Our customers build packing and palletising machines, and they keep asking how to get pallets to their lines without a forklift. I want a set they can sell as part of their own plant: a low tug robot that drives under a pallet trolley, tows it to a machine and parks it in a dock on the floor. Plan on 150 sets a year, each with one tug, one trolley and one dock.

The trolley takes a 1,200 x 1,000 mm pallet of up to 1,000 kg. Keep the pallet's underside below 400 mm and the trolley within 1,400 x 1,150 mm. Loaded, it should do at least 0.75 m/s on hard, dry indoor floors that fall by up to 2 % and have dips of 10 mm. The tug has to run on 48 V, as the builders' chargers do, work three hours on a charge, and stay under 200 kg so that a small workshop lift can take it. Operators shove trolleys in either way round, so both ways must work. People must be able to stop it from either end with a pallet on, and it will be assessed to ISO 3691-4. If it dies in an aisle, one person has to be able to push it away, trolley and all.

There's no electricity or air where the docks go. A dock has a floor area 1,400 wide and 1,200 deep. It must hold the trolley against a 350 N pull, with the docked end within 10 mm of its place sideways and 25 mm lengthwise. We need to build a set for about 15,000 euros, and I can find 15,000 euros for tooling in total, not per part. Processes and suppliers are up to you.

The designer's answer:

## What the train asks of the tyres

Pallet, trolley (about 68 kg) and tug (about 175 kg) make 1,243 kg. I estimate 120 N to roll on hard casters. A 2 % fall adds 1,243 x 9.81 x 0.02 = 244 N, so the worst steady pull is 364 N. Turning on the spot after a straight run is harder: about 135 N m, because all four trolley casters must swing round.

## Layouts weighed

| Choice | Taken | Loses, and why |
|---|---|---|
| Load path | Trolley carries, tug only pulls | Lifting the trolley: 1,243 kg on wheels that together are rated for 1,100 kg, plus a lift; too dear |
| Coupling | Two pins, 930 mm apart | One pin plus side rollers: 14 mm of play at 465 mm lets the trolley's end wander 18 mm, so it would rub its way into a dock that leaves 6 |
| Drive wheels | On sprung arms | Fixed beside four casters: a 10 mm dip leaves a wheel hanging |
| Dock latch | Sprung hooks, opened by the tug's tail | Electric latch: no supply there |
| End covers | Vacuum formed | Injection moulded: moulds this large would use up the tooling money |

## Weight as grip

The tug takes none of the load, so its own weight must grip. The floor is therefore 15 mm plate, and the decks are 4 mm steel.

Each wheel spring is compressed from 205 to 124 mm. At 5.84 N/mm that gives 473 N. It acts 335 mm from the pivot and the wheel 250 mm, so 634 N reaches the tyre; the drive's weight brings this to about 720 N. Four casters carry the rest and keep the deck level.

The pivot lies 250 mm ahead of the axle and 61 mm above the floor, so a tyre's pull shifts its load by only a quarter of that pull. Braking at a friction of 0.6, each tyre gives 0.6 x 720 / (1 + 0.6 x 0.244) = 377 N, or about 750 N for both. That stops the train at 0.6 m/s² on the level, and at (750 - 244) / 1,243 = 0.4 down a 2 % fall. On a 390 mm track it turns it with 147 N m.

## Drives that don't fit end to end

The arms' inner faces stand 240 mm apart, 120 mm a side, and a 400 W servo motor with brake and encoder is already 150 mm long. So each motor lies lengthwise and drives through a 30:1 right-angle gearbox.

- Torque: 1.27 x 30 x 0.92 = 35 N m, or 438 N at each 160 mm wheel. The worst steady pull is 182 N a wheel, and the drivers limit the total to 600 N.
- Speed: 100 rpm gives 0.84 m/s.
- Brakes: 2 x 30 = 60 N m a wheel, more than the tyres can hold.
- Bearings: two 6205 in the arm keep wheel loads off the gears. The outer one sees 720 x 63.5 / 18 = 2.5 kN, against a 14 kN rating.

## Pins that find their sockets

A spring raises each 30 mm pin with 123 N, so a missed socket does no harm. A cam presses it down against 196 N; that takes at most 196 x 0.0225 = 4.4 N m of the gearmotor's 12. At the top, a crank on the cam props the pin.

Each coupler has a 10 mm deep funnel that accepts a pin 22 mm aside. The tug then drives, and so steers the trolley until the pins spring home. One socket is round and tows. The other is a slot with 45 mm of travel each way, so the distance between them may scatter. Tags tell the tug which is which, and either way round works.

Either pin may take all 750 N. With 46 mm from the load to the upper bush, the hollow section (2,127 mm³) sees 16 MPa. The diameter is there to house the spring, not for strength.

An elastomer spring in each socket's roof presses the tug down with 300 N. Both together, 600 N, don't quite lift an empty trolley.

## A dock that works itself

The tail pushes a lever with two rollers, which draws down two hooks. When the tug leaves, springs close them into slots in the trolley's brackets. The trolley's pull acts about 75 mm below the hooks' shaft and so closes them further. Acetal strips leave 6 mm a side, and rubber buffers end the travel.

## Supply, stops and cables

Four 12.8 V, 20 Ah LFP modules hold 1.02 kWh. Rolling takes 120 x 0.84 = 101 W; with losses and an allowance for electronics I count on 250 W, or four hours. A safety scanner and a stop button sit at each end, beyond the trolley's frame. Power runs through the bulkheads mainly on one side, signals mainly on the other, with slack loops at the arms. To lift the brakes of a dead tug, a key stays turned while a hand holds a hold-to-run grip, whose 3 m lead plugs into the charging socket at the tail.

## What 150 sets a year allow

Laser, brake, mill and lathe need no hard tooling. Nose and tail use the same shells, so two forming tools make all four.

| Pieces | Material | Process and what it asks |
|---|---|---|
| Chassis, decks, dock | S235 sheet, plate, bar and tube | Laser or saw, fold, weld; many pieces serve both ends by a half turn |
| Trolley tubes, seats, drop brackets | S355 | Sawn or laser-cut; seats lie over the casters, so tubes bend little |
| Shells | ABS, 3 mm | Vacuum formed, 3° draft |
| Fascias | ABS, 10 mm | Routed |
| Swing arms, clevises, guide blocks | Aluminium 6061-T6 | Milled, bored |
| Tow pins, axles, cams | 42CrMo4 | Turned or milled; pins hardened and ground |
| Couplers | C45 | Sawn, milled |
| Bushes | Phosphor bronze | Turned |
| Hooks; shaft, bars and links | S355; stainless 304 | Laser-cut or sawn, welded |

Motors, gearboxes, gearmotors, tyres, casters, scanners, battery modules and most controls are bought.

## Building it and getting back in

Weld and coat the chassis, then fit casters, bench-built drives, pin units and electronics. The wheel springs go in slack under a loose bridge. Two M8 x 110 bolts catch their threads before the springs take load, then draw the bridge down 81 mm. To remove a drive, take off the droop nuts and run these bolts out in turn until the springs are slack. Battery, ends, panels and decks follow.

## Check against the brief

| Target | Verdict |
|---|---|
| 1,000 kg, 1,200 x 1,000 pallet | Fit met: 1,201 x 1,001 flat between the lips. Load missed: 267 kg a caster on a flat floor, but up to 534 kg on each of two if the frame doesn't twist to follow an uneven one, against 350 rated. The trolley needs casters with the same height, trail and hard crowned wheels, rated for at least 534 kg and set further inward, so that their larger plates leave the slots for the dock's hooks free. There they bend the drop brackets more, whose 6 mm trays have to be worked out for 534 kg before the load is tested |
| Underside below 400 mm | Met: 359 |
| Trolley within 1,400 x 1,150 | Met: 1,244 x 1,044 over the lips |
| 0.75 m/s | Met: 0.84 |
| 2 % fall | Met: 364 N of 600 when rolling. When the tug pulls off uphill after backing, the casters swing round, which takes about 290 + 244 = 534 N; a limit of 520 N would miss that by 14. The tyres hold 750 and the motors give 2 x 438 = 876 |
| 10 mm dips | Met for the drive wheels: the arm drops 13; at 10 a wheel keeps about 615 N. Missed when coupled: the pins let the trolley sink only 5 mm toward the tug, too little where its casters alone drop 10. The couplers must grow thicker upward, as they clear the deck by only 13 mm, and their sockets at least 5 mm deeper. Their elastomer springs must be longer and softer, with a push that has to be worked out: today's would reach (2.7 + 10) x 110 = 1,397 N, and the gearmotor's shaft, which props the pin, takes 1,000. They already reach up to the coupling channel, so longer ones also need a seat above its floor |
| 48 V | Met: 4 x 12.8 = 51.2 V nominal. The builders must confirm that their chargers suit 16 LFP cells |
| Three hours | To be tested |
| Tug under 200 kg | To be tested: about 175 |
| Either way round | Met: both ends have the same rails and latch slots, and the 30 mm pins fit either socket |
| Stop from either end | Met. In the dock the tail's button lies 120 mm deep between trolley and dock cover, where a notch of 15 mm would leave a hand only 52. The cover's notch is therefore 110 mm deep and 360 wide: it leaves 147 mm, and 128 with the trolley fully in, to press this button and release it again |
| ISO 3691-4 | To be tested |
| One person pushes a dead train | To be tested on the level: 120 N to roll, about 290 N while the casters swing round, plus gearbox drag. Missed up a 2 % fall, at 364 and 534 N: that needs a pushing aid. Missed too if the battery or its fuse fails, as the brakes then stay shut: they need a second 24 V supply. A spring-return key would keep a hand low on the tail all the while, so the key stays turned by itself, and a hold-to-run grip in series with it does the holding at pushing height. The grip is packed with each tug, and its 3 m lead reaches either end |
| Dock without power | Met: springs close the hooks, and the tug opens them |
| Dock within 1,400 x 1,200 | Met: 1,260 x 1,043 |
| 350 N pull | Met once the dock is anchored: 175 N a hook, and all 350 on one would give 350 x 22 / 768 + 350 / 192 = 12 MPa of 355 |
| 10 mm sideways, 25 lengthwise | Met: 6; 18 outward, 19 inward |
| 150 sets a year | Three a week suit these processes without hard tooling; the shop hours have to be worked out |
| Build cost and tooling | Not costed; shared shells, laser-cut parts and the unpowered latch serve both. Each must be priced against its 15,000 euros before release |

These weak spots remain:

- The turning margin is thin, 147 against 135 N m, so a fully loaded tug should roll into its bends. It needs the dry floor. Both figures are estimates, so they must be measured with 1,000 kg on; if the margin is gone, the tug needs more ballast and stiffer wheel springs.
- The pin springs reach about 908 MPa. They must be shot-peened, and their life must be tested.
- The pins have no hand release, so a dead tug leaves with its trolley.
- Grip and charger share one socket, so the brakes lift only on the battery's own reserve. If the battery or its fuse fails, the locked tyres hold the train with about 750 N, too much for one person. This miss stays open: the brakes need a second 24 V supply, say in the grip.
- The inner part of the touchscreen lies under a coupled trolley.

The model below doesn't yet contain two changes to the trolley that the table calls for: the trolley's stronger casters, and the deeper couplers with their softer springs. Both must be worked out and drawn in before I release the set for building. The hold-to-run grip isn't in the model either: it is bought with its lead and plug, and must be added to the parts list, with six M12 anchors for the dock. The pushing aid and the second brake supply are still to be designed.

design.py (build123d, millimetres) builds the pieces and their assembly, and ends with product, the parts list, where each made piece names the folder of its shop programs. Its other words: bodies: what moves as one, the first standing still; joins: how the copies of a body hold; joints: a tree, each at 0 in the pose drawn; stops: copies that meet at the end of a range; couples: gears, screws, belts and cables; followers: pushed along until they touch; rolls: how it runs on the floor; springs: their two ends; cables: drawn only; order: each copy with the way it comes from, and how far; show: about six seconds of the product at work; along: threaded on before the wire is fixed; carries: the load of its use; yearly: how many are made in a year; spec: the ratings, loads, sizes and flows of such a product; drives: what moves each axis; tools: tool points with their payload; unit: two parts of one bought reducer or screw. Part 1 of 5:

FILE: design.py
"""Under-ride tug with two tow pins, its pallet trolley and its dock. x across, y along (the nose at -y), z up; the origin lies on the floor under the drive axle."""

from functools import cache
from math import cos, radians, sin, tan

from build123d import *


# ---- Sizes: chassis
BODY_Y, WALL_X, WALL_T, PANEL_T = 555, 223, 5, 2
DECK_Z, DECK_T, DECK_X, SEAM = 250, 4, 188, 0.5
BEVEL_Z, BEVEL_ANGLE, FLANGE_X = 203, 35, 165
PANEL_Z = (22, 186)
RUB_STRIP, RUB_Z, RUB_Y, RUB_LEAD = (20, 25), 192, 545, 30  # the trolley's rollers run on it with 14 mm of play a side, which the funnels take up
FLOOR_Z, FLOOR_T = 25, 15  # a tug grips by its own weight, so the floor is heavy plate
END_T, BULKHEAD_T, BRACKET_T, BULKHEAD_Y, MIDDLE_Y = 6, 4, 4, 345, 120
SHELF_Z, SHELF_T = 100, 8
LEDGE_X, LEDGE_DEPTH, LEDGE_Z, LEDGE_T = 100, 32, 125, 6
DRIVE_WINDOW, ARCH_Y, ARCH_Z = (25, -130, 110), 90, 178
HOUSING_X, HOUSING_T, HOUSING_SLOT, BELLY_T, BELLY_LAP, BELLY_THREAD = 163, 2, (50, 13), 2, 20, 10
DECK_SCREW_X, END_DECK_SCREW_Y, MIDDLE_DECK_SCREW_Y = 177, (-525, -375), (-320, -110, 110, 320)
PANEL_SCREWS = [(y, z) for y in (-500, -330, 330, 500) for z in (46, 174)]
GROMMET_D, LANE_X, LANE_Z, CENTRE_LANE_Z, LOW_LANE_Z = 40, 188, 192, 212, 98
CABLE_SHELF_Y, CABLE_SHELF_T, TIE_Y = (-200, 112), 2, (-180, -120, 102)
INNER_X, FLOOR_TOP, SHELF_TOP, FLANGE_Z = WALL_X - WALL_T, FLOOR_Z + FLOOR_T, SHELF_Z + SHELF_T, DECK_Z - DECK_T
END_Y, BAY_Y, HOUSING_Y = BODY_Y - END_T, BULKHEAD_Y + BULKHEAD_T, ARCH_Y + HOUSING_T
WALL_LINE = [(WALL_X, FLOOR_Z), (WALL_X, BEVEL_Z), (WALL_X - (FLANGE_Z - BEVEL_Z) * tan(radians(BEVEL_ANGLE)), FLANGE_Z), (FLANGE_X, FLANGE_Z)]

# ---- Sizes: casters (height, wheel, tread width, trail, swivel race, crown, gap between the legs)
CASTER_PLATE, CASTER_HOLES = (80, 105, 4), [(x, y) for x in (-30, 30) for y in (-40, 40)]  # EN 12532 plate, holes at 80 x 60
SMALL_CASTER, SMALL_CASTER_AT = (SHELF_Z, 75, 30, 25, 12, 60, 36), (150, 480)
LARGE_CASTER, LARGE_CASTER_AT = (170, 125, 42, 45, 19, 98, 58), (410, 495)  # hard crowned wheels on a long trail swing round easily under load

# ---- Sizes: drives, along the axle from the swing arm's inner face
WHEEL_D, WHEEL_W, RIM_D, TRACK, GEAR_RATIO = 160, 45, 130, 390, 30
ARM_X, ARM_T, ARM_HUB, ARM_WAIST, ARM_TAIL, ARM_END, ARM_LIP = 120, 40, 38, 28, 10, 106, (44, 3)
PIVOT_Y, PIVOT_DROP, PIVOT_D, PIVOT_BUSH = -250, 19, 20, (26, 15, 32, 1.9)  # far ahead and low, so that a tyre's pull shifts its load by only a quarter of that pull
DROOP, BUMP = 3, 3.5  # degrees of the arm: 13 mm down and 15 mm up at the wheel
BUSH_FIT, BUSH_CLOSING = 0.07, 0.04  # a bush's interference, and how far its bore closes when it is pressed in
BEARING, BEARING_Z, GEARBOX_SPIGOT = (25, 52, 15), (4, 22), 3  # 6205
BEARING_SHIM = (42, 51.9, 0.9)  # DIN 988; the pack is made up to the measured seat, from 0.5 to 1.5, and leaves the outer rings 0.05 to 0.15 of end play
AXLE_JOURNAL, AXLE_START, AXLE_COLLAR, AXLE_THREAD, AXLE_END, HUB_FACE = 20, -50, 31, 16, 98, 71
HUB_BOSS, HUB_DISH, WHEEL_SPACER, WHEEL_WASHER = 42, 112, (25.1, 32, 4), (17, 40, 6)  # DIN 7349
GEAR_KEY, WHEEL_KEY, MOTOR_KEY = (6, 6, 32, 3.5, -26), (8, 7, 25, 4, 54), (5, 5, 20, 3, 17)  # DIN 6885: width, height, length, depth in the shaft, place
GEARBOX_SCREWS = [(x, y) for x in (-29, 29) for y in (-29, 29)]
MOTOR_X, MOTOR_Y, MOTOR_BOLT_CIRCLE = 68, -85, 70  # 60 mm servo flange: spigot 50, shaft 14
CLEVIS, CLEVIS_GAP, CLEVIS_WEB, CLEVIS_THREAD = (76, 70, 45), 44, 12, 18
CLEVIS_SCREWS, CLEVIS_DOWELS = [(x, y) for x in (-30, 30) for y in (-24, 24)], [(-14, -29), (14, -29)]
CLEVIS_DOWEL, DOWEL_L, FLOOR_DOWEL, COUNTERBORE = (5.98, 10), 16, (6.02, 8), (11, 7)
DOWEL_SLOT = (6.04, 1)  # width, and play each way: one dowel places the clevis in a round hole, and the other only keeps it square, in a slot
SPRING_Y, ROD_HOLE, GUIDE_D, GUIDE_FLANGE, BUFFER_T = 85, 16, 28, (43, 3), 3
JACK_L, JACK_WASHER, JAM_NUT_T = 200, (10.5, 30, 2.5), 5  # ISO 7093, ISO 4035
BRIDGE, BRIDGE_Z, DRAW_X, DRAW_L = (324, 50, 8), 217, 108, 110  # the draw bolts are 19 mm into their threads before the springs take load
BRIDGE_BRACKET_X, BRIDGE_BRACKET_T, BRIDGE_FRONT, BRIDGE_FOOT = 116, 6, 70, 170
BRIDGE_SCREWS = [(x, 184) for x in (-100, -40, 40, 100)]
AXLE_Z, ARM_MID, WHEEL_START = WHEEL_D / 2, ARM_X + ARM_T / 2, TRACK / 2 - WHEEL_W / 2 - ARM_X
PIVOT_Z, ARM_EYE = AXLE_Z - PIVOT_DROP, ARM_HUB - PIVOT_DROP
BUMP_Z, DROOP_Z = (PIVOT_Z + (PIVOT_DROP + face) / cos(radians(a)) + (SPRING_Y + GUIDE_D / 2 - PIVOT_Y) * tan(radians(a)) for face, a in ((ARM_TAIL, BUMP), (-ARM_TAIL, -DROOP)))
# 720 N on each wheel: the tug grips by its own weight. At a friction of 0.6 the tyres brake or reverse with 750 N and turn the train with 147 N m; at 0.8, on a clean floor, with 188 N m.
# Under 1000 kg each polyamide caster rolls with 27 N and scrubs with 1.9 N m: the train asks 120 N to roll, 290 N while its casters swing round, 75 N m to turn, and 135 N m to start a turn on the spot.
# The drivers limit the pull to 600 N, and the acceleration in bends to 0.35 m/s2.
WHEEL_SPRING = dict(wire=4.5, outer=40, active_coils=16, free_length=205, fitted_length=BRIDGE_Z - GUIDE_FLANGE[1] - AXLE_Z - ARM_TAIL)
MOTOR_SCREWS = [(x * MOTOR_BOLT_CIRCLE / 2 * cos(radians(45)), y * MOTOR_BOLT_CIRCLE / 2 * cos(radians(45))) for x in (-1, 1) for y in (-1, 1)]

# ---- Sizes: tow pins, from the pin's axis
PIN_Y, PIN_D, PIN_TOP, STROKE = 465, 30, 295, 45
PIN_HEAD, PIN_SEAT, PIN_BORE, PIN_BORE_TOP, PIN_TIP = (40, 5), 32, 20, 250, (4, 4)
BLOCK_W, BLOCK_H, BLOCK_Z, BLOCK_FRONT = 50, 70, 175, 30
PIN_BUSH, WIPER, WIPER_RECESS = (36, 25, 41, 3), (42, 7), 11
FOOT_T, FOOT_X, FOOT_Y, DOWEL_Y = 8, (-24, 58), (-60, 30), -45
CAM_D, CAM_T, CAM_HUB, CAM_X, CAM_SHAFT, CAM_KEY = 70, 12, (24, 11), 45, 12, (4, 4, 20, 2.5, 12)
CRANK, CRANK_HOLE, PROP_X, PROP_T, PROP_BASE, PROP_LUG, PROP_PLAY = (10, 20), 9.97, (26, 36, 44), 10, 24, 8, 0.3
PROP_SCREWS, PROP_THREAD = [(31, 0), (39, 0)], 11
GEARMOTOR_X, GEARMOTOR_H, GEARMOTOR_T, GEARMOTOR_SCREWS = 75, 44, 6, [(26, -21), (26, 21), (-26, 0)]
BRACKET_END, BRACKET_SCREWS = 120, [(105, 162), (105, 207)]
BLOCK_SCREWS = [(x, z) for x in (-14, 14) for z in (190, 228)]
SWITCH_Y, SWITCH_SCREW_Z, SPRING_ROD = -30, (192, 212), (12, 88, 19, 3)
FOOT_DOWEL, BLOCK_THREAD, SWITCH_THREAD, ROD_THREAD = (9.97, 20), 22, 11, 15
FOOT_TOP = BLOCK_Z - PIN_BUSH[3]
PIN_Z, CAM_Z, BLOCK_BACK = FOOT_TOP - FOOT_T - PIN_HEAD[1], FOOT_TOP + CAM_D / 2 - STROKE / 2, PIN_Y - END_Y
SWITCH_Z = (FOOT_TOP - FOOT_T / 2, FOOT_TOP - FOOT_T / 2 - STROKE)
PIN_SPRING = dict(wire=2.2, outer=18.5, active_coils=34, free_length=215, fitted_length=PIN_BORE_TOP - SHELF_TOP - SPRING_ROD[3])

# ---- Sizes: nose and tail, from the end plate's outer face
NOSE_X, NOSE_L, NOSE_R, SHELL_T, DRAFT = 235, 150, 130, 3, 3
SKIRT_Z, SLOT_Z, NOSE_TOP, SLOPE = 20, (132, 168), 252, 16
RIM_R, SKIRT_R, FLOOR_R, RECESS, FASCIA_T = 5, 7, 1.5, (220, 142, 118), 10
FIELD_X, FIELD_DEPTH, FACET_ANGLE, FASCIA_BACK = 170, 4, 30, 3.5
OPENING, INSERT_HOLE, FASCIA_SCREWS = (168, 130, 50), (5, 7), [(x, y) for x in (-188, 188) for y in (-38, -68)]
CORNER_ANGLE, LAMP_DEPTH, WINDOW_DEPTH = 37, 14, 20
LAMP = [(-41, 196, 3.2), (-35, 180, 3.2), (36, 185, 3.2), (43, 204, 3.2)]
WINDOW = [(-49, 60, 3.2), (-40, 44, 3.2), (43, 49, 3.2), (48, 69, 3.2)]
UPPER_NOTCH = [(-82, 150), (82, 150), (70, 179, 6), (-70, 179, 6)]
SCANNER_NOTCH = [(-82, 150), (-44, 97, 8), (44, 97, 8), (82, 150)]
SENSOR_NOTCH, SENSOR_NOTCH_DEPTH = [(-129, 0), (129, 0), (83, 31, 8), (-83, 31, 8)], 42
SCREEN, SCREEN_BODY, SCREEN_AT = (186, 108), (170, 94, 34), (-67, -66)
BUTTON_HOLE, STOP_AT, BUTTONS_AT = 22.3, (98, -98), [(108, -58), (142, -58), (138, -96)]  # IEC 60947-5-1, 22 mm
BUTTON_PLATE, BUTTON_PLATE_T = [(76, -38, 6), (76, -120, 6), (152, -120, 8), (165, -100, 8), (165, -38, 6)], 2
ANTENNA_AT, ANTENNA_D, ANTENNA_HOLE = (-118, -62), 92, 16.5
SCANNER_Z, SCANNER_Y, SCANNER_FRONT = 98, -100, -143
SCANNER_SCREWS, SCANNER_SHELF_SCREWS = [(x, y) for x in (-35, 35) for y in (-65, -120)], [(-35, 66), (35, 66)]
SCANNER_SHELF_X, PUSH_X, PUSH_Y, PUSH_Z = 52, 95, -143.5, 74
NOSE_PLATE_Z, NOSE_PLATE_SCREWS = SKIRT_Z + SHELL_T, [(x, 48) for x in (-190, -90, 90, 190)]
BAND_HOLE, BAND_SCREWS, SENSOR_SCREWS = 5, [(-190, -35), (-105, -80), (105, -80), (190, -35)], [(-60, -96), (60, -96)]
HOOD_BRACKET_X, HOOD_BRACKET_W, HOOD_BRACKET_T, HOOD_BRACKET_Z = 188, 32, 5, (194, 210)
CAMERA_R, CAMERA_EARS, CAMERA_Z = 85, 24, 55
LENS_BACK, LAMP_BOARD, LAMP_BOARD_Z, LAMP_SCREW_U, LAMP_PLUG = 109, (64, 18, 1.6), 185, 27, (0, -4)
JUNCTION_X, JUNCTION_Z, JUNCTION_EARS, JUNCTION_HOLE = -100, 146, 34, 38

# ---- Sizes: battery and electrics
BATTERY_Y, TRAY, TRAY_T, MODULE, MODULE_PITCH, MODULE_EARS, TERMINAL_Y = 235, (300, 204, 50), 2, (70, 150, 126), 72, 84, 50
MODULE_X, LID, LID_WINDOW, LID_BOSS = [(k - 1.5) * MODULE_PITCH for k in range(4)], (292, 150, 3), (240, 44), (22, 32, 18)
TERMINAL_H, FUSE_PITCH, FUSE_THREAD = 4, 36, 6.5
TERMINAL_Z, BUSBAR, SPRING_WASHER = FLOOR_TOP + TRAY_T + MODULE[2] + TERMINAL_H, (20, 3), (6.4, 14, 1.5)  # DIN 6796, pressed flat
MOUNT_X, MOUNT_Y, MOUNT_H = 85, (-BULKHEAD_Y + LEDGE_DEPTH / 2, MIDDLE_Y - LEDGE_DEPTH / 2), 15
PLATE_X, PLATE_Y, PLATE_T, PLATE_WINDOW = 160, (-340, 50, 112), 4, (52, 126, -302, -250)
PLATE_Z = LEDGE_Z + LEDGE_T + MOUNT_H
PLATE_TOP = PLATE_Z + PLATE_T
DRIVER_AT, DRIVER, COMPUTER_AT, COMPUTER = (100, -180), (70, 116, 32), (0, 50), (150, 80, 42)
LOGIC_AT, LOGIC, RESISTOR_AT, RESISTOR = (0, -130), (76, 50, 40), (120, 20), (44, 20, 16)
RELAY_AT, RELAY = (0, -321), (84, 28, 30)
RAIL_Y, RAIL_L, RAIL_SCREW_X, RAIL_HEIGHT = -55, 310, (-140, 0, 140), 58  # EN 60715 rail, 35 x 7.5
FUSES_X, CONTACTOR_X, CONVERTER_X, SAFETY_X = 115, (55, 9), -32, -100
BOARD, BOARD_Y, BOARD_HOLES, STANDOFF_D, STANDOFF_H = (90, 140, 1.6), -230, [(x, y) for x in (-40, 40) for y in (-65, -10, 65)], 4.2, 12
BOARD_PLUGS = {"supply": (34, 48), "front motor": (34, -48), "rear motor": (34, 28), "left driver": (34, 8), "right driver": (-34, 48), "computer": (0, 60),
               "front": (-34, -34), "rear": (-34, 12), "sounder": (0, -60), "pins": (17, 61), "safety": (-16, 60)}
WALL_UNIT_X, WALL_UNIT_Z, WALL_UNIT_EARS, READER_Y = -92, 214, 53, -385
SHELF_UNIT_AT, SHELF_UNIT, SOUND_HOLE = (-68, -416), (48, 96, 34), 36
BREAKER_AT, BREAKER_CUT, BREAKER_EARS, BREAKER_BRACKET, BREAKER_Z = (146, 455), (21, 49), 34, (184, 90), FLANGE_Z - WALL_T - BRACKET_T
CHARGE_Y, CHARGE_X, CHARGE_PAD, CHARGE_BLOCK, CHARGE_SCREW_X = -290, 32, (40, 50, 20), (156, 68, 8), 69
PAD_HOLES, PAD_THREAD, LUG_NOTCH = [(-10, -16), (10, -16)], 14, (18, -9)

# ---- Sizes: trolley; it is alike at both ends, and couples and latches either way round
FRAME_X, FRAME_Y, FRAME_Z, TUBE, TUBE_WALL = 510, 610, 324, 30, 3
CENTRE_RAIL_X, RAIL_BOLT_Y, RAIL_BOLT_Z, VENT_D = 97, (361, 461, 561), 340, 6
RAIL_SLEEVE = (9, 12)  # takes the bolt's preload across the tube
SEAT_T, SEAT_R, SEAT_LEG, LIP_L, LIP_H, LIP_ANGLE = 5, 7.5, 225, 140, 31, 73
DROP_T, DROP_R, DROP_INSET, DROP_X, DROP_Y, DROP_RIM, DROP_EYE = 6, 9, 10, 195, 180, 35, (8, 177, 19)
DROP_LUG, DROP_RELIEF = 60, 12  # the guide rail's end is welded to this lug, beyond its last roller
END_WINDOW, SIDE_WINDOW = (23, 52, 160, 160), (32, 58, 114, 145)  # from the corner: at the top, the bottom, the bottom, the top
LATCH_SLOT, LATCH_X = (30, 542, 577), 463  # the hook finds its slot with the trolley 11 mm to either side
CHANNEL_T, CHANNEL_Y, CHANNEL_DRAINS, SHIM_T = 4, (345, 573), [(-25, -50), (25, 50)], 2
COUPLER, COUPLER_Z, SOCKET_D = (80, 200, 40), 263, 33
SOCKET_DEPTH, SOCKET_SLOT = 37, 45  # one socket is round and tows; the other is a slot, which lets its pin go so far either way
# Each propped pin squeezes its cushion with 300 N, and with 850 N where the floor lifts the robot 5 mm against the trolley.
# So held down, the robot's casters carry 870 N and stay down to 130 N m of heel; beyond that it leans a degree for each 110 N m.
CUSHION, CUSHION_HOLE = (10.5, 25, 32), 24.5  # ISO 10069
FUNNEL_THROAT, FUNNEL_ANGLE, FUNNEL_DEPTH = 32, 12, 10  # its mouths take a pin that stands 22 mm aside
COUPLER_BOLTS, POST_W = [(x, y) for y in (-80, 80) for x in (-20, 0, 20)], 20
SKID_X, SKID_Y, SKID_T, SKID_WINDOW, SKID_SLOTS, TAG_EARS, TAG_EAR_T = 125, (-570, -70), 4, (55, -365), (14, -125, -85, 6), 26, 3
GUIDE_X, GUIDE_Z, GUIDE_H, GUIDE_L, ROLLER_Y = 287, 185, 15, 1040, (-465, -185, -100, 100, 185, 465)  # the rollers pass the hood with the robot up to 23 mm aside
ROLLER_D, ROLLER_W, ROLLER_BORE, SHOULDER_L = 60, 19.6, 12.2, 20
DROP_Z, FRAME_TOP, POST_H = LARGE_CASTER[0], FRAME_Z + TUBE, FRAME_Z - COUPLER_Z - COUPLER[2]
BRACE_L = (SEAT_LEG - TUBE) / cos(radians(45)) - TUBE
TAG_AT = (WALL_UNIT_X, READER_Y)

# ---- Sizes: dock, from the middle of its front
DOCK_Y, DOCK_H, DOCK_IN, DOCK_OUT, DOCK_WALL, DOCK_FOOT_T = 1195, 369, 542, 622, 3, 6
DOCK_POST_T, DOCK_POST_Y, DOCK_LEAD, POST_EYE = 4, 155, 62, (8, 75, 245)
DOCK_ARM_W, UPPER_ARM_H, LOWER_ARM_Z, LEG_Y = 40, 60, 180, (660, 780)
LANE_PLAY, LANE_Y, LANE_T, LANE_NOSE, LANE_SCREWS = 6, (170, 290, 600), 20, 3, (-90, 0, 90)  # guide strips centre the trolley; the hooks take 11 mm to either side
SIDE_T, SIDE_Y, COVER_T, COVER_Y, COVER_ANGLE, COVER_NOTCH = 6, (700, 1040), 3, (605, 895), 38, (180, 110)  # through the notch a hand reaches the tail's stop button
SIDE_BOLTS, SIDE_OPENING, SIDE_SLOT, SIDE_EYE = [(760, z) for z in (92, 164, 236, 308)], (905, 1020, 45, 116), (900, 966, 155), (905, 297)
SIDE_VENTS = [((800, z), (800, z + 16)) for z in (90, 170)]
TOP_BEAM, TOP_BEAM_Y, LOW_BEAM, LOW_BEAM_Y, LOW_BEAM_Z = (60, 100), 820, 60, 975, 123
STUB_X, PEDESTAL_X, DOCK_FOOT, DOCK_FOOT_Y, ANCHOR_D = 318, 25, (88, 100), (702, 992), 14
GUSSET_X, GUSSET_Y, GUSSET_Z, GUSSET_EYE = 54, 835, (10, 115, 135), (12, 905, 112)
COVER_SCREW_X, RIVET_NUT = (-520, -180, 180, 520), (6, 9, 13)
SHAFT_AT, SHAFT_D, HOOK_T, LATCH_ANGLE = (727, 251), 25, 8, 19
COLLAR, COLLAR_PLAY = (40, 16), 0.5  # DIN 705 A 25; the collars centre the latch between its pillows, with 9 mm between hook and trough
BARB_H, BARB_TOP, BARB_PLAY = 12, 4, 18  # it enters the slot with the trolley up to 13 mm short
TROUGH_X, TROUGH_Y, TROUGH_Z, TROUGH_T, APRON_Y, APRON_T, CHEEK_X = (285, 450), 690, 174, 4, 800, 4, 290
PILLOW, PILLOW_CAP, PILLOW_SCREW_Y = (20, 60), 25, (-21, 21)
PILLOW_SLEEVE, PILLOW_HOLE, LEG_SLEEVE, LEG_HOLE = (9, 12), 12.2, (11, 16), 16  # the sleeves take the screws' preload
STRIP_X, STRIP_Z, STRIP_SCREWS, APRON_SLOT = (296, 494), (20, 87), [(392, 54), (480, 54)], ((363, 53), (363, 143), 12)
TROUGH_WINDOW, COVER_VENT = (385, 440, 240, 258), (478, 562, 190, 210)
STOP_X, STOP_Z, STOP_STEM, STOP_BUFFER = 400, 194, (20, 85), (30, 30)
STOP_PLATE, STOP_PLATE_T, STOP_PLATE_SCREWS = (385, 446, 182, 260), 4, [(406, 250), (435, 250)]
UPPER_BAR_AT, LOWER_BAR_AT, BAR_D, LEVER_X, LINK_X, LEVER_T = (738, 168), (645, 95), 20, 80, 48, 8
UPPER_BAR_L, LOWER_BAR_L, LEVER_ROLLER_D, BAR_THREAD = 186, 124, 36, 20
LATCH_SPRING_Y, LATCH_SPRING_Z, HORN_Y, SPRING_STUD = 842, 192, 872, (18, 12)
TARGET_Y, TARGET_W, TARGET_T, TARGET_Z = 800, 38, 3, (95, 166)
DOCK_WINDOW = 13  # how far the robot may stop short or long; beyond that the buffers take 0.1 m/s in 6 mm, and the trolley's lips stay clear of the cover
DOCKED_Y = TROUGH_Y - STOP_PLATE_T - STOP_STEM[1] - STOP_BUFFER[1] + DROP_INSET - DOCK_WINDOW
BEAM_X, TOP_BEAM_Z = DOCK_IN + DOCK_ARM_W, DOCK_H - TOP_BEAM[1]
DOCK_TRAVEL = DOCK_Y + DOCKED_Y - FRAME_Y
LATCH_SPRING = dict(wire=2, outer=24, active_coils=10, free_length=100, fitted_length=TOP_BEAM_Z - LATCH_SPRING_Z)

UP, DOWN, LEFT, RIGHT, FRONT, BACK = (0, 0, 1), (0, 0, -1), (-1, 0, 0), (1, 0, 0), (0, -1, 0), (0, 1, 0)
CUT, ON_BASE = Mode.SUBTRACT, (Align.CENTER, Align.CENTER, Align.MIN)
PITCH = {3: 0.5, 4: 0.7, 5: 0.8, 6: 1, 8: 1.25, 10: 1.5, 12: 1.75, 16: 2}
CLEAR = {3: 3.4, 4: 4.5, 5: 5.5, 6: 6.6, 8: 9, 10: 11}
WASHER_T = 1.6  # ISO 7089, M6 and M8
M8_WASHER = (8.4, 16, WASHER_T)
SOCKET_H = 4
SINK = {5: (11.2, 6)}  # ISO 10642 heads, and the holes under them


# ---- Features
def at(x, y, z, way=UP, across=None):
    """A place whose z points that way."""
    return Location(Plane((x, y, z), across or (RIGHT if way[0] == 0 else BACK), way))


def outline(corners):
    """A sketch through corners (x, y) or (x, y, radius)."""
    with BuildSketch() as sketch:
        Polygon(*[c[:2] for c in corners], align=None)
        for c in corners:
            if len(c) > 2:
                fillet(sketch.vertices().sort_by_distance(c[:2])[0], c[2])
    return sketch.sketch


def oblong(x0, x1, y0, y1, r=0):
    return outline([(x, y, r) if r else (x, y) for x, y in ((x0, y0), (x1, y0), (x1, y1), (x0, y1))])


def centred(w, h, r=0, x=0, y=0):
    return oblong(x - w / 2, x + w / 2, y - h / 2, y + h / 2, r)


def slot(a, b, width):
    """A sketch with round ends about a and b."""
    with BuildSketch() as sketch:
        SlotCenterPoint((Vector(a) + Vector(b)) / 2, b, width)
    return sketch.sketch


def mirrored(half):
    """The corners of an outline that is symmetric about x = 0, from its right half."""
    return [*half, *[(-c[0], *c[1:]) for c in reversed(half)]]


def inside(line, t):
    """The line that runs t to the left of a line of straights."""
    points = [Vector(p) for p in line]
    normals = [Vector(0, 0, 1).cross(b - a).normalized() for a, b in zip(points, points[1:])]
    moved = [p + (m + n) * (t / (1 + m.dot(n))) for p, m, n in zip(points, normals[:1] + normals, normals + normals[-1:])]
    return [(p.X, p.Y) for p in moved]


def folded(line, t, r):
    """The section of a sheet that lies left of the line and bends to the left with the inside radius r."""
    inner = inside(line, t)
    return outline([line[0], *[(*p, r + t) for p in line[1:-1]], line[-1], inner[-1], *[(*p, r) for p in inner[-2:0:-1]], inner[0]])


def slab(sketch, t, plane=Plane.XY, mode=Mode.ADD):
    extrude(plane * sketch, amount=t, dir=plane.z_dir, mode=mode)


def block(xs, ys, zs, mode=Mode.ADD):
    slab(oblong(*xs, *ys), zs[1] - zs[0], Plane.XY.offset(zs[0]), mode)


def rods(d, starts, way, length, mode=Mode.ADD):
    with Locations(*[at(*(*p, 0)[:3], way) for p in starts]):
        Cylinder(d / 2, length, align=ON_BASE, mode=mode)


def holes(d, starts, way, depth):
    rods(d, starts, way, depth, CUT)


def tapped(m, starts, way, depth):
    """Blind threads, drilled three pitches deeper."""
    holes(m, starts, way, depth)
    holes(round(m - PITCH[m] + 0.01, 1), starts, way, depth + 3 * PITCH[m])


def reamed(d, depth, starts, way=UP):
    """Blind dowel holes, drilled 2 deeper."""
    holes(d, starts, way, depth)
    holes(round(d - 0.2, 1), starts, way, depth + 2)


def countersunk(m, points, t):
    with Locations(*[(x, y, t) for x, y in points]):
        CounterSinkHole(SINK[m][1] / 2, SINK[m][0] / 2, t, 90)


def turned(profile, mode=Mode.ADD):
    """A body about z through corners (radius, z)."""
    revolve(Plane.XZ * outline(profile), Axis.Z, mode=mode)


def groove(r, width, z):
    turned([(r, z), (r + 2, z), (r + 2, z + width), (r, z + width)], CUT)


def flange(root, out, span, angle, t, r, leg):
    """A bend upward from the edge through root, and the leg beyond it; span and the leg's x run along the edge, the leg's y from the end of the bend."""
    edge = Plane(root, Vector(out).cross(Vector(UP)), UP)
    revolve(edge * (Plane.XZ * oblong(*span, 0, t)), Axis(edge.from_local_coords((0, 0, t + r)), edge.x_dir), angle)
    a = radians(angle)
    slab(leg, t, Plane(edge.from_local_coords((0, (t + r) * sin(a), (t + r) * (1 - cos(a)))), edge.x_dir, Vector(UP) * cos(a) - Vector(out) * sin(a)))


def hexagon(across_flats, z0, z1, mode=Mode.ADD):
    with BuildSketch() as sketch:
        RegularPolygon(across_flats / 2, 6, major_radius=False)
    slab(sketch.sketch, z1 - z0, Plane.XY.offset(z0), mode)


def tube(w, h, wall, length):
    """A hollow section along z, about the origin."""
    slab(centred(w, h, 2 * wall), length, Plane.XY.offset(-length / 2))
    slab(centred(w - 2 * wall, h - 2 * wall, wall), length, Plane.XY.offset(-length / 2), CUT)


def mitres(length):
    """Both ends of a tube at 45 degrees; its long side lies at +x."""
    for end in (-1, 1):
        split(bisect_by=Plane((0, 0, end * length / 2), z_dir=(-1, 0, end)), keep=Keep.BOTTOM)


# ---- Standard parts
def shank(m, length):
    turned([(0, 0), (m / 2, 0), (m / 2, 0.5 - length), (m / 2 - 0.5, -length), (0, -length)])


@cache
def make_cap_screw(m, length):
    head, key = {3: (5.5, 2.5), 4: (7, 3), 5: (8.5, 4), 6: (10, 5), 8: (13, 6)}[m]
    with BuildPart() as screw:
        shank(m, length)
        turned([(0, 0), (head / 2, 0), (head / 2, 0.9 * m), (head / 2 - 0.1 * m, m), (0, m)])
        hexagon(key, 0.45 * m, m, CUT)
    return screw.part


@cache
def make_button_screw(m, length):
    head, key = {4: (7.6, 2.5), 5: (9.5, 3), 6: (10.5, 4), 8: (14, 5)}[m]
    with BuildPart() as screw:
        shank(m, length)
        turned([(0, 0), (head / 2, 0), (head / 2, 0.1 * m), (0.42 * head, 0.32 * m), (0.62 * key, 0.55 * m), (0, 0.55 * m)])
        hexagon(key, 0.22 * m, m, CUT)
    return screw.part


@cache
def make_countersunk_screw(m, length):
    with BuildPart() as screw:
        shank(m, length)
        turned([(0, 0), (SINK[m][0] / 2, 0), (m / 2, (m - SINK[m][0]) / 2), (0, (m - SINK[m][0]) / 2)])
        hexagon(0.6 * m, -0.44 * m, 0, CUT)
    return screw.part


@cache
def make_bolt(m, length):
    flats, high = {8: (13, 5.3), 10: (16, 6.4)}[m]
    with BuildPart() as bolt:
        shank(m, length)
        hexagon(flats, 0, high)
    return bolt.part


@cache
def make_nut(m, nylon=False, thin=False):
    flats, high = {8: (13, 6.8), 10: (16, 8.4), 16: (24, 14.8)}[m]
    with BuildPart() as nut:
        hexagon(flats, 0, m / 2 if thin else high)
        if nylon:
            turned([(0, high), (0.47 * flats, high), (0.4 * flats, high + 0.3 * m), (0, high + 0.3 * m)])
        holes(m, [(0, 0)], UP, 2 * m)
    return nut.part


@cache
def make_ring(bore, outer, length):
    with BuildPart() as ring:
        turned([(bore / 2, 0), (outer / 2, 0), (outer / 2, length), (bore / 2, length)])
    return ring.part


def make_spring(spring):
    return make_ring(spring["outer"] - 2 * spring["wire"], spring["outer"], spring["fitted_length"])


@cache
def make_dowel(d, length):
    with BuildPart() as dowel:
        turned([(0, 0), (d / 2 - 0.6, 0), (d / 2, 0.6), (d / 2, length - 0.6), (d / 2 - 0.6, length), (0, length)])
    return dowel.part


@cache
def make_set_screw(m, length):
    with BuildPart() as screw:
        shank(m, length)
        hexagon(m / 2, -0.4 * length, 0, CUT)
    return screw.part


@cache
def make_insert():
    with BuildPart() as insert:
        turned([(2, 0), (2.5, 0), (2.5, -6), (2, -6)])
    return insert.part


@cache
def make_tapping_screw():
    with BuildPart() as screw:
        turned([(0, 2.4), (1.8, 2.4), (2.75, 1.4), (2.75, 0), (1.45, 0), (1.45, -7.2), (0.3, -9.5), (0, -9.5)])
    return screw.part


@cache
def make_shoulder_screw():
    """ISO 7379, 12 mm shoulder, M10; the origin lies where the shoulder bears."""
    with BuildPart() as screw:
        shank(10, 16)
        turned([(0, 0), (6, 0), (6, SHOULDER_L), (9, SHOULDER_L), (9, SHOULDER_L + 8), (8, SHOULDER_L + 9), (0, SHOULDER_L + 9)])
        hexagon(6, SHOULDER_L + 4, SHOULDER_L + 9, CUT)
    return screw.part


@cache
def make_circlip():
    with BuildPart() as clip:
        turned([(9.5, 0), (12, 0), (12, 1.2), (9.5, 1.2)])
        block((-1.5, 1.5), (0, 13), (0, 1.2), CUT)
    return clip.part


def key_outline(key):
    width, _, length, _, place = key
    return slot((0, place - (length - width) / 2), (0, place + (length - width) / 2), width)


def keyway(key, shaft, mode=CUT):
    """The seat of a parallel key on the +x side of a shaft along z."""
    slab(key_outline(key), key[1], Plane.YZ.offset(shaft / 2 - key[3]), mode)


@cache
def make_key(key, shaft):
    with BuildPart() as piece:
        keyway(key, shaft, Mode.ADD)
    return piece.part


@cache
def make_grommet():
    r = GROMMET_D / 2
    with BuildPart() as grommet:
        turned([(r - 4, -1.5), (r + 1.5, -1.5), (r + 1.5, 0), (r, 0), (r, BULKHEAD_T), (r + 1.5, BULKHEAD_T), (r + 1.5, BULKHEAD_T + 1.5), (r - 4, BULKHEAD_T + 1.5)])
    return grommet.part


@cache
def make_caster_plate(caster):
    race = caster[4]
    with BuildPart() as plate:
        slab(centred(*CASTER_PLATE[:2], 8), CASTER_PLATE[2], Plane.XY.offset(-CASTER_PLATE[2]))
        turned([(0, -4), (28, -4), (32, -8), (32, -race), (7, -race), (7, -race - 5.4), (12, -race - 5.4), (12, -race - 8), (0, -race - 8)])
        holes(CLEAR[8], CASTER_HOLES, DOWN, CASTER_PLATE[2])
    return plate.part


@cache
def make_caster_fork(caster):
    height, wheel, _, trail, race, crown, gap = caster
    axle, rim, reach, nut = wheel / 2 - height, wheel - height + 4, 0.35 * crown, wheel / 8
    with BuildPart() as fork:
        turned([(7.05, -race - 0.1), (crown / 2, -race - 0.1, 3), (crown / 2, rim), (crown / 2 - 4, rim), (crown / 2 - 4, -race - 5.3), (7.05, -race - 5.3)])
        leg = outline([(-reach, -race - 2), (-reach, (rim + axle) / 2, 0.2 * wheel), (trail - 16, axle - 17, 12), (trail + 15, axle - 17, 12), (trail + 15, axle + 20, 20), (reach, -race - 2)])
        for x in (gap / 2, -gap / 2 - 4):
            slab(leg, 4, Plane.YZ.offset(x))
        rods(10, [(-gap / 2 - nut - 2, trail, axle)], RIGHT, gap + 2 * nut + 4)
        rods(17, [(gap / 2 + 4, trail, axle), (-gap / 2 - 4 - nut / 2, trail, axle)], RIGHT, nut / 2)
    return fork.part


@cache
def make_caster_wheel(caster):
    _, wheel, width, _, _, _, gap = caster
    half = [(5.05, gap / 2 - 0.2), (11, gap / 2 - 0.2), (11, width / 2 - 2), (0.14 * wheel + 4, width / 4), (0.33 * wheel, width / 4), (0.36 * wheel, width / 2), (wheel / 2, width / 2, 0.13 * wheel)]
    with BuildPart() as tyre:
        turned([*half, *[(c[0], -c[1], *c[2:]) for c in reversed(half)]])
    return tyre.part


# ---- Chassis: one weldment
def ears(centre, length, along_y=True):
    """The two fixing holes of a housed unit."""
    return [(centre[0], centre[1] + e) if along_y else (centre[0] + e, centre[1]) for e in (-length / 2 - 7, length / 2 + 7)]


SIDES = (1, -1)
FLOOR_CLEVIS_SCREWS = [(s * ARM_MID + x, PIVOT_Y + y) for s in SIDES for x, y in CLEVIS_SCREWS]
FLOOR_DOWELS, FLOOR_SLOTS = ([(s * (ARM_MID + x), PIVOT_Y + y, FLOOR_T) for s in SIDES] for x, y in CLEVIS_DOWELS)
BELLY_SCREWS = [(x, y) for x in (-145, 0, 145) for y in (DRIVE_WINDOW[1] - BELLY_LAP / 2, DRIVE_WINDOW[2] + BELLY_LAP / 2)]
MODULE_SCREWS = [(x, BATTERY_Y + y) for x in MODULE_X for y in (-MODULE_EARS, MODULE_EARS)]
CHARGE_SCREWS = [(s * CHARGE_SCREW_X, CHARGE_Y) for s in SIDES]
PAD_SCREWS = [(s * CHARGE_X + x, y) for s in SIDES for x, y in PAD_HOLES]
DECK_SCREW_Y = [*END_DECK_SCREW_Y, *MIDDLE_DECK_SCREW_Y, *[-y for y in END_DECK_SCREW_Y]]
SHELF_CASTER_SCREWS = [(s * SMALL_CASTER_AT[0] + x, y - SMALL_CASTER_AT[1]) for s in SIDES for x, y in CASTER_HOLES]
SHELF_UNIT_SCREWS = ears(SHELF_UNIT_AT, SHELF_UNIT[1])
WALL_UNIT_SCREWS = [(side * WALL_UNIT_X + s * WALL_UNIT_EARS, WALL_UNIT_Z) for side in SIDES for s in SIDES]
JUNCTION_SCREWS = [(JUNCTION_X + s * JUNCTION_EARS, JUNCTION_Z) for s in SIDES]
HOOD_SCREWS = [(s * HOOD_BRACKET_X, z) for s in SIDES for z in HOOD_BRACKET_Z]
END_GROMMETS, MIDDLE_GROMMETS = [(-LANE_X, LANE_Z), (0, CENTRE_LANE_Z), (LANE_X, LANE_Z)], [(-LANE_X, LANE_Z), (0, LOW_LANE_Z), (LANE_X, LANE_Z)]


def dowel_slots():
    width, play = DOWEL_SLOT
    return [slot((x - play, y), (x + play, y), width) for x, y, _ in FLOOR_SLOTS]


def make_floor():
    spine, front, back = DRIVE_WINDOW
    window = [(INNER_X, -HOUSING_Y), (HOUSING_X, -HOUSING_Y), (HOUSING_X, front, 8), (spine, front, 8), (spine, back, 8), (HOUSING_X, back, 8), (HOUSING_X, HOUSING_Y), (INNER_X, HOUSING_Y)]
    with BuildPart() as floor:
        slab(outline(mirrored([(INNER_X, -BAY_Y), *window, (INNER_X, BAY_Y)])), FLOOR_T)
        slab(centred(2 * CHARGE_X + CHARGE_PAD[0] + 12, CHARGE_PAD[1] + 12, 8, y=CHARGE_Y), FLOOR_T, mode=CUT)
        holes(CLEAR[8], FLOOR_CLEVIS_SCREWS, UP, FLOOR_T)
        reamed(*FLOOR_DOWEL, FLOOR_DOWELS, DOWN)
        for opening in dowel_slots():
            slab(opening, FLOOR_DOWEL[1], Plane.XY.offset(FLOOR_T - FLOOR_DOWEL[1]), CUT)
        holes(6, MODULE_SCREWS + CHARGE_SCREWS, UP, FLOOR_T)
        tapped(5, BELLY_SCREWS, UP, BELLY_THREAD)
    return floor.part


def make_side_wall():
    with BuildPart() as wall:
        slab(folded(WALL_LINE, WALL_T, WALL_T), 2 * BODY_Y, Plane.XZ.offset(-BODY_Y))
        slab(outline(mirrored([(ARCH_Y, 0), (ARCH_Y, ARCH_Z, 70)])), WALL_T, Plane.YZ.offset(INNER_X), CUT)
        holes(5, [(WALL_X, y, z) for y, z in PANEL_SCREWS], LEFT, WALL_T)
        holes(5, [(DECK_SCREW_X, y, FLANGE_Z) for y in DECK_SCREW_Y], DOWN, WALL_T)
    return wall.part


RUB_L = 2 * RUB_Y - RUB_STRIP[0] / tan(radians(RUB_LEAD))


def make_rubbing_strip():
    """Its long side lies at +x, against the wall."""
    with BuildPart() as strip:
        slab(centred(*RUB_STRIP), 2 * RUB_Y, Plane.XY.offset(-RUB_Y))
        for end in SIDES:
            split(bisect_by=Plane((0, 0, end * RUB_L / 2), z_dir=(-1, 0, end * tan(radians(RUB_LEAD)))), keep=Keep.BOTTOM)
    return strip.part


def cross_section(bottom):
    """The room between the side walls, as the bulkheads fill it."""
    _, knee, shoulder, _ = inside(WALL_LINE, WALL_T)
    return outline(mirrored([(INNER_X, bottom), (*knee, 6), (*shoulder, 6)]))


def make_bulkhead():
    with BuildPart() as bulkhead:
        slab(cross_section(FLOOR_TOP), BULKHEAD_T)
        holes(GROMMET_D, END_GROMMETS, UP, BULKHEAD_T)
        holes(4, WALL_UNIT_SCREWS, UP, BULKHEAD_T)
    return bulkhead.part


def make_middle_bulkhead():
    with BuildPart() as bulkhead:
        slab(cross_section(FLOOR_TOP), BULKHEAD_T)
        holes(GROMMET_D, MIDDLE_GROMMETS, UP, BULKHEAD_T)
        holes(CLEAR[6], BRIDGE_SCREWS, UP, BULKHEAD_T)
    return bulkhead.part


def make_end_plate():
    with BuildPart() as plate:
        slab(cross_section(FLOOR_Z), END_T)
        holes(CLEAR[8], BLOCK_SCREWS, UP, END_T)
        holes(CLEAR[8], BRACKET_SCREWS, UP, END_T)
        holes(CLEAR[5], HOOD_SCREWS, UP, END_T)
        holes(JUNCTION_HOLE, [(JUNCTION_X, JUNCTION_Z)], UP, END_T)
        holes(6, NOSE_PLATE_SCREWS + SCANNER_SHELF_SCREWS, UP, END_T)
        holes(4, JUNCTION_SCREWS, UP, END_T)
    return plate.part


def make_caster_shelf():
    with BuildPart() as shelf:
        slab(oblong(-INNER_X, INNER_X, -END_Y, -BAY_Y), SHELF_T)
        holes(8, SHELF_CASTER_SCREWS, UP, SHELF_T)
        holes(4, SHELF_UNIT_SCREWS, UP, SHELF_T)
        holes(CLEAR[6], [(0, -PIN_Y)], UP, SHELF_T)
        holes(SOUND_HOLE, [SHELF_UNIT_AT], UP, SHELF_T)
    return shelf.part


def make_ledge():
    with BuildPart() as ledge:
        slab(centred(2 * LEDGE_X, LEDGE_DEPTH, 2), LEDGE_T)
        holes(6, [(s * MOUNT_X, 0) for s in SIDES], UP, LEDGE_T)
    return ledge.part


def make_wheel_housing():
    """Walls the tyre off from the electrics; the swing arm covers the axle's slot."""
    width, rise = HOUSING_SLOT
    with BuildPart() as housing:
        slab(folded([(INNER_X, HOUSING_Y), (HOUSING_X, HOUSING_Y), (HOUSING_X, -HOUSING_Y), (INNER_X, -HOUSING_Y)], HOUSING_T, HOUSING_T), ARCH_Z - FLOOR_Z, Plane.XY.offset(FLOOR_Z))
        slab(slot((0, AXLE_Z - rise), (0, AXLE_Z + rise), width), HOUSING_T, Plane.YZ.offset(HOUSING_X), CUT)
    return housing.part


def make_cable_shelf():
    """Roofs the wheel housing and carries the harness; cable ties pass through the slots at its ends."""
    with BuildPart() as shelf:
        slab(oblong(HOUSING_X, INNER_X, *CABLE_SHELF_Y), CABLE_SHELF_T, Plane.XY.offset(-CABLE_SHELF_T / 2))
        for y in TIE_Y:
            for s in SIDES:
                slab(centred(6, 10, 1, LANE_X + s * 14, y), CABLE_SHELF_T, Plane.XY.offset(-CABLE_SHELF_T / 2), CUT)
    return shelf.part


BREAKER_SCREWS = [(BREAKER_AT[0], BREAKER_AT[1] + s * BREAKER_EARS) for s in SIDES]


def make_breaker_bracket():
    """Holds the main breaker under the side wall's flange, so that the rear deck lifts off alone."""
    x, y = BREAKER_AT
    with BuildPart() as bracket:
        slab(oblong(x - BREAKER_CUT[0], BREAKER_BRACKET[0], y - BREAKER_BRACKET[1] / 2, y + BREAKER_BRACKET[1] / 2, 3), BRACKET_T)
        slab(centred(*BREAKER_CUT, 2, x, y), BRACKET_T, mode=CUT)
        holes(CLEAR[4], BREAKER_SCREWS, UP, BRACKET_T)
    return bracket.part


# ---- Covers of the body
def make_side_panel():
    with BuildPart() as panel:
        slab(oblong(SEAM - BODY_Y, BODY_Y - SEAM, *PANEL_Z, 2), PANEL_T)
        holes(CLEAR[5], PANEL_SCREWS, UP, PANEL_T)
    return panel.part


def make_belly_plate():
    """Closes the floor under both drives."""
    _, front, back = DRIVE_WINDOW
    with BuildPart() as plate:
        slab(oblong(-HOUSING_X - HOUSING_T, HOUSING_X + HOUSING_T, front - BELLY_LAP, back + BELLY_LAP, 6), BELLY_T)
        holes(CLEAR[5], BELLY_SCREWS, UP, BELLY_T)
    return plate.part


END_DECK_SCREWS = [(s * DECK_SCREW_X, y) for s in SIDES for y in END_DECK_SCREW_Y]
MIDDLE_DECK_SCREWS = [(s * DECK_SCREW_X, y) for s in SIDES for y in MIDDLE_DECK_SCREW_Y]


def end_deck():
    slab(oblong(-DECK_X, DECK_X, SEAM - BODY_Y, -BULKHEAD_Y - SEAM, 2), DECK_T)
    holes(PIN_D + 4, [(0, -PIN_Y)], UP, DECK_T)
    countersunk(5, END_DECK_SCREWS, DECK_T)


def make_front_deck():
    with BuildPart() as deck:
        end_deck()
        holes(52, [(WALL_UNIT_X, READER_Y)], UP, DECK_T)  # the RFID reader looks up through it
    return deck.part


def make_rear_deck():
    with BuildPart() as deck:
        end_deck()
        slab(centred(*BREAKER_CUT, 2, -BREAKER_AT[0], -BREAKER_AT[1]), DECK_T, mode=CUT)
    return deck.part


def make_middle_deck():
    with BuildPart() as deck:
        slab(centred(2 * DECK_X, 2 * (BULKHEAD_Y - SEAM), 2), DECK_T)
        countersunk(5, MIDDLE_DECK_SCREWS, DECK_T)
    return deck.part


# ---- Drives: z along the axle, x toward the tail
def arm_outline():
    half = [(PIVOT_Y - ARM_EYE, ARM_HUB, ARM_EYE - 1), (PIVOT_Y + 12, ARM_HUB, 40), (PIVOT_Y + 60, ARM_WAIST, 60), (-80, ARM_WAIST, 60), (-ARM_HUB, ARM_HUB, 20),
            (ARM_HUB, ARM_HUB, 10), (ARM_HUB + 6, ARM_TAIL, 10), (ARM_END, ARM_TAIL, 3)]
    return outline([*half, *[(x, -y, r) for x, y, r in reversed(half)]])


ARM_EYES = [(PIVOT_Y, s * PIVOT_DROP) for s in SIDES]  # one arm serves both sides, on whichever eye lies lower

def make_swing_arm():
    with BuildPart() as arm:
        slab(arm_outline(), ARM_T)
        seat, lip = BEARING[1] / 2, ARM_T - ARM_LIP[1]
        turned([(0, 0), (seat + 0.5, 0), (seat, 0.5), (seat, lip), (ARM_LIP[0] / 2, lip), (ARM_LIP[0] / 2, ARM_T), (0, ARM_T)], CUT)
        holes(PIVOT_BUSH[0], ARM_EYES, UP, ARM_T)
        chamfer([e for e in arm.edges().filter_by(GeomType.CIRCLE) if abs(e.radius - PIVOT_BUSH[0] / 2) < 0.01], 0.5)
        with Locations(*[(x, y, ARM_T) for x, y in GEARBOX_SCREWS]):
            CounterBoreHole(CLEAR[6] / 2, COUNTERBORE[0] / 2, COUNTERBORE[1])
        holes(ROD_HOLE, [(SPRING_Y, -ARM_TAIL, ARM_T / 2)], BACK, 2 * ARM_TAIL)
    return arm.part


def bush_profile(bore, bush):
    outer, length, collar, lip = bush
    r, b = (outer + BUSH_FIT) / 2, (bore + BUSH_CLOSING) / 2
    return [(b + 0.3, -lip), (collar / 2, -lip), (collar / 2, 0), (r, 0), (r, length - 0.5), (r - 0.5, length), (b + 0.3, length), (b, length - 0.3), (b, 0.3 - lip)]


def make_pivot_bush():
    with BuildPart() as bush:
        turned(bush_profile(PIVOT_D, PIVOT_BUSH))
    return bush.part


PIVOT_R, PIVOT_GROOVE, GROOVE_Z = PIVOT_D / 2 - 0.025, (9.5, 1.3), -CLEVIS[0] - 0.1  # DIN 471 groove
PIVOT_PIN = [(0, 4), (12, 4), (12.5, 3.5), (12.5, 0), (PIVOT_R, 0), (PIVOT_R, -CLEVIS[0] - 3.5), (PIVOT_R - 1, -CLEVIS[0] - 4.5), (0, -CLEVIS[0] - 4.5)]


def make_pivot_pin():
    with BuildPart() as pin:
        turned(PIVOT_PIN)
        groove(*PIVOT_GROOVE, GROOVE_Z - PIVOT_GROOVE[1])
    return pin.part


def make_clevis():
    """Open toward the tail; its screws come from under the floor."""
    w, d, h = CLEVIS
    with BuildPart() as clevis:
        slab(centred(w, d), h)
        block((-CLEVIS_GAP / 2, CLEVIS_GAP / 2), (CLEVIS_WEB - d / 2, d / 2), (0, h), CUT)
        holes(PIVOT_D, [(-w / 2, 0, PIVOT_Z - FLOOR_TOP)], RIGHT, w)
        chamfer([e for e in clevis.edges().filter_by(GeomType.CIRCLE) if abs(e.arc_center.X) > CLEVIS_GAP / 2 + 1], 0.5)
        tapped(8, CLEVIS_SCREWS, UP, CLEVIS_THREAD)
        reamed(*CLEVIS_DOWEL, CLEVIS_DOWELS)
    return clevis.part


RACE_R, HUB_SEAT_R, JOURNAL_R = BEARING[0] / 2 + 0.004, BEARING[0] / 2 - 0.015, AXLE_JOURNAL / 2 - 0.015
COLLAR_Z, SPACER_Z = (BEARING_Z[0] + BEARING[2], BEARING_Z[1]), BEARING_Z[1] + BEARING[2]
AXLE_INNER = [(JOURNAL_R - 1, AXLE_START), (JOURNAL_R, AXLE_START + 1), (JOURNAL_R, BEARING_Z[0] - 1), (RACE_R - 0.5, BEARING_Z[0] - 1), (RACE_R, BEARING_Z[0] - 0.5), (RACE_R, COLLAR_Z[0]), (AXLE_COLLAR / 2, COLLAR_Z[0])]
AXLE_OUTER = [(AXLE_THREAD / 2 - 1.5, AXLE_END), (AXLE_THREAD / 2, AXLE_END - 1.5), (AXLE_THREAD / 2, HUB_FACE - 1), (HUB_SEAT_R - 0.5, HUB_FACE - 1), (HUB_SEAT_R, HUB_FACE - 1.5),
              (HUB_SEAT_R, SPACER_Z + 1), (RACE_R, SPACER_Z), (RACE_R, COLLAR_Z[1]), (AXLE_COLLAR / 2, COLLAR_Z[1])]
AXLE_RELIEF = (6.5, 4.15)


def make_axle():
    with BuildPart() as axle:
        turned([(0, AXLE_START), *AXLE_INNER, *reversed(AXLE_OUTER), (0, AXLE_END)])
        groove(*AXLE_RELIEF, HUB_FACE - 1)
        keyway(GEAR_KEY, AXLE_JOURNAL)
        keyway(WHEEL_KEY, BEARING[0])
    return axle.part


def make_wheel_spacer():
    """Passes the nut's clamp load through the arm's lip to the bearing's inner ring, and has no keyway."""
    return make_ring(*WHEEL_SPACER)


HUB_START, WHEEL_END, RIM_FIT, HUB_KEYWAY = SPACER_Z + WHEEL_SPACER[2], WHEEL_START + WHEEL_W, RIM_D / 2 + 0.1, BEARING[0] / 2 + 3.3
HUB_RIM = [(RIM_FIT - 1, WHEEL_END), (RIM_FIT, WHEEL_END - 1), (RIM_FIT, WHEEL_START)]
HUB_HOLLOW = [(HUB_DISH / 2 + 1, WHEEL_END), (HUB_DISH / 2, WHEEL_END - 1), (HUB_DISH / 2, HUB_FACE + 3), (HUB_DISH / 2 - 3, HUB_FACE), (BEARING[0] / 2 + 0.5, HUB_FACE), (BEARING[0] / 2, HUB_FACE - 0.5), (BEARING[0] / 2, HUB_START)]
HUB_BACK = [(HUB_BOSS / 2, HUB_START), (HUB_BOSS / 2, WHEEL_START - 5), (HUB_BOSS / 2 + 5, WHEEL_START), (RIM_FIT, WHEEL_START)]


def make_wheel_hub():
    with BuildPart() as hub:
        turned([*HUB_BACK[:-1], *reversed(HUB_RIM), *HUB_HOLLOW])
        block((0, HUB_KEYWAY), (-WHEEL_KEY[0] / 2, WHEEL_KEY[0] / 2), (HUB_START, HUB_FACE), CUT)
    return hub.part


def make_tyre():
    with BuildPart() as tyre:
        turned([(RIM_D / 2, WHEEL_START), (WHEEL_D / 2, WHEEL_START, 4), (WHEEL_D / 2, WHEEL_END, 4), (RIM_D / 2, WHEEL_END)])
    return tyre.part


INPUT_Z = MOTOR_X - ARM_X
GEARBOX_MOTOR_HOLES = [(MOTOR_Y, y, INPUT_Z + z) for y, z in MOTOR_SCREWS]


def make_gearbox_case():
    with BuildPart() as case:
        slab(centred(76, 76, 8), 90, Plane.XY.offset(-90))
        turned([(22, 0), (25.98, 0), (25.98, GEARBOX_SPIGOT), (22, GEARBOX_SPIGOT)])
        rods(60, [(-38, 0, INPUT_Z)], LEFT, 35)
        slab(centred(62, 62, 5, y=INPUT_Z), 12, Plane.YZ.offset(MOTOR_Y))
        turned([(0, -76), (16.05, -76), (16.05, -43), (33, -43), (33, -31), (16.05, -31), (16.05, 0), (0, 0)], CUT)
        holes(20, [(0, 0, INPUT_Z)], LEFT, 40)
        holes(44, [(-40, 0, INPUT_Z)], LEFT, 12.2)
        holes(26.1, [(-50, 0, INPUT_Z)], LEFT, 35)
        holes(50, [(MOTOR_Y, 0, INPUT_Z)], RIGHT, 3.5)
        holes(6, GEARBOX_SCREWS, DOWN, 15)
        holes(5, GEARBOX_MOTOR_HOLES, RIGHT, 12)
    return case.part


def make_gearbox_output():
    with BuildPart() as output:
        turned([(0, -75.8), (16, -75.8), (16, -42.8), (32, -42.8), (32, -31.2), (16, -31.2), (16, -1), (10, -1), (10, -52), (0, -52)])
        block((0, 12.8), (-GEAR_KEY[0] / 2, GEAR_KEY[0] / 2), (-52, 0), CUT)
    return output.part


def make_gearbox_input():
    with BuildPart() as shaft:
        turned([(7, 4), (13, 4), (13, 33), (21, 33), (21, 44.8), (8, 44.8), (8, 68), (0, 68), (0, 31), (7, 31)])
        block((0, 9.3), (-MOTOR_KEY[0] / 2, MOTOR_KEY[0] / 2), (4, 31), CUT)
    return shaft.part
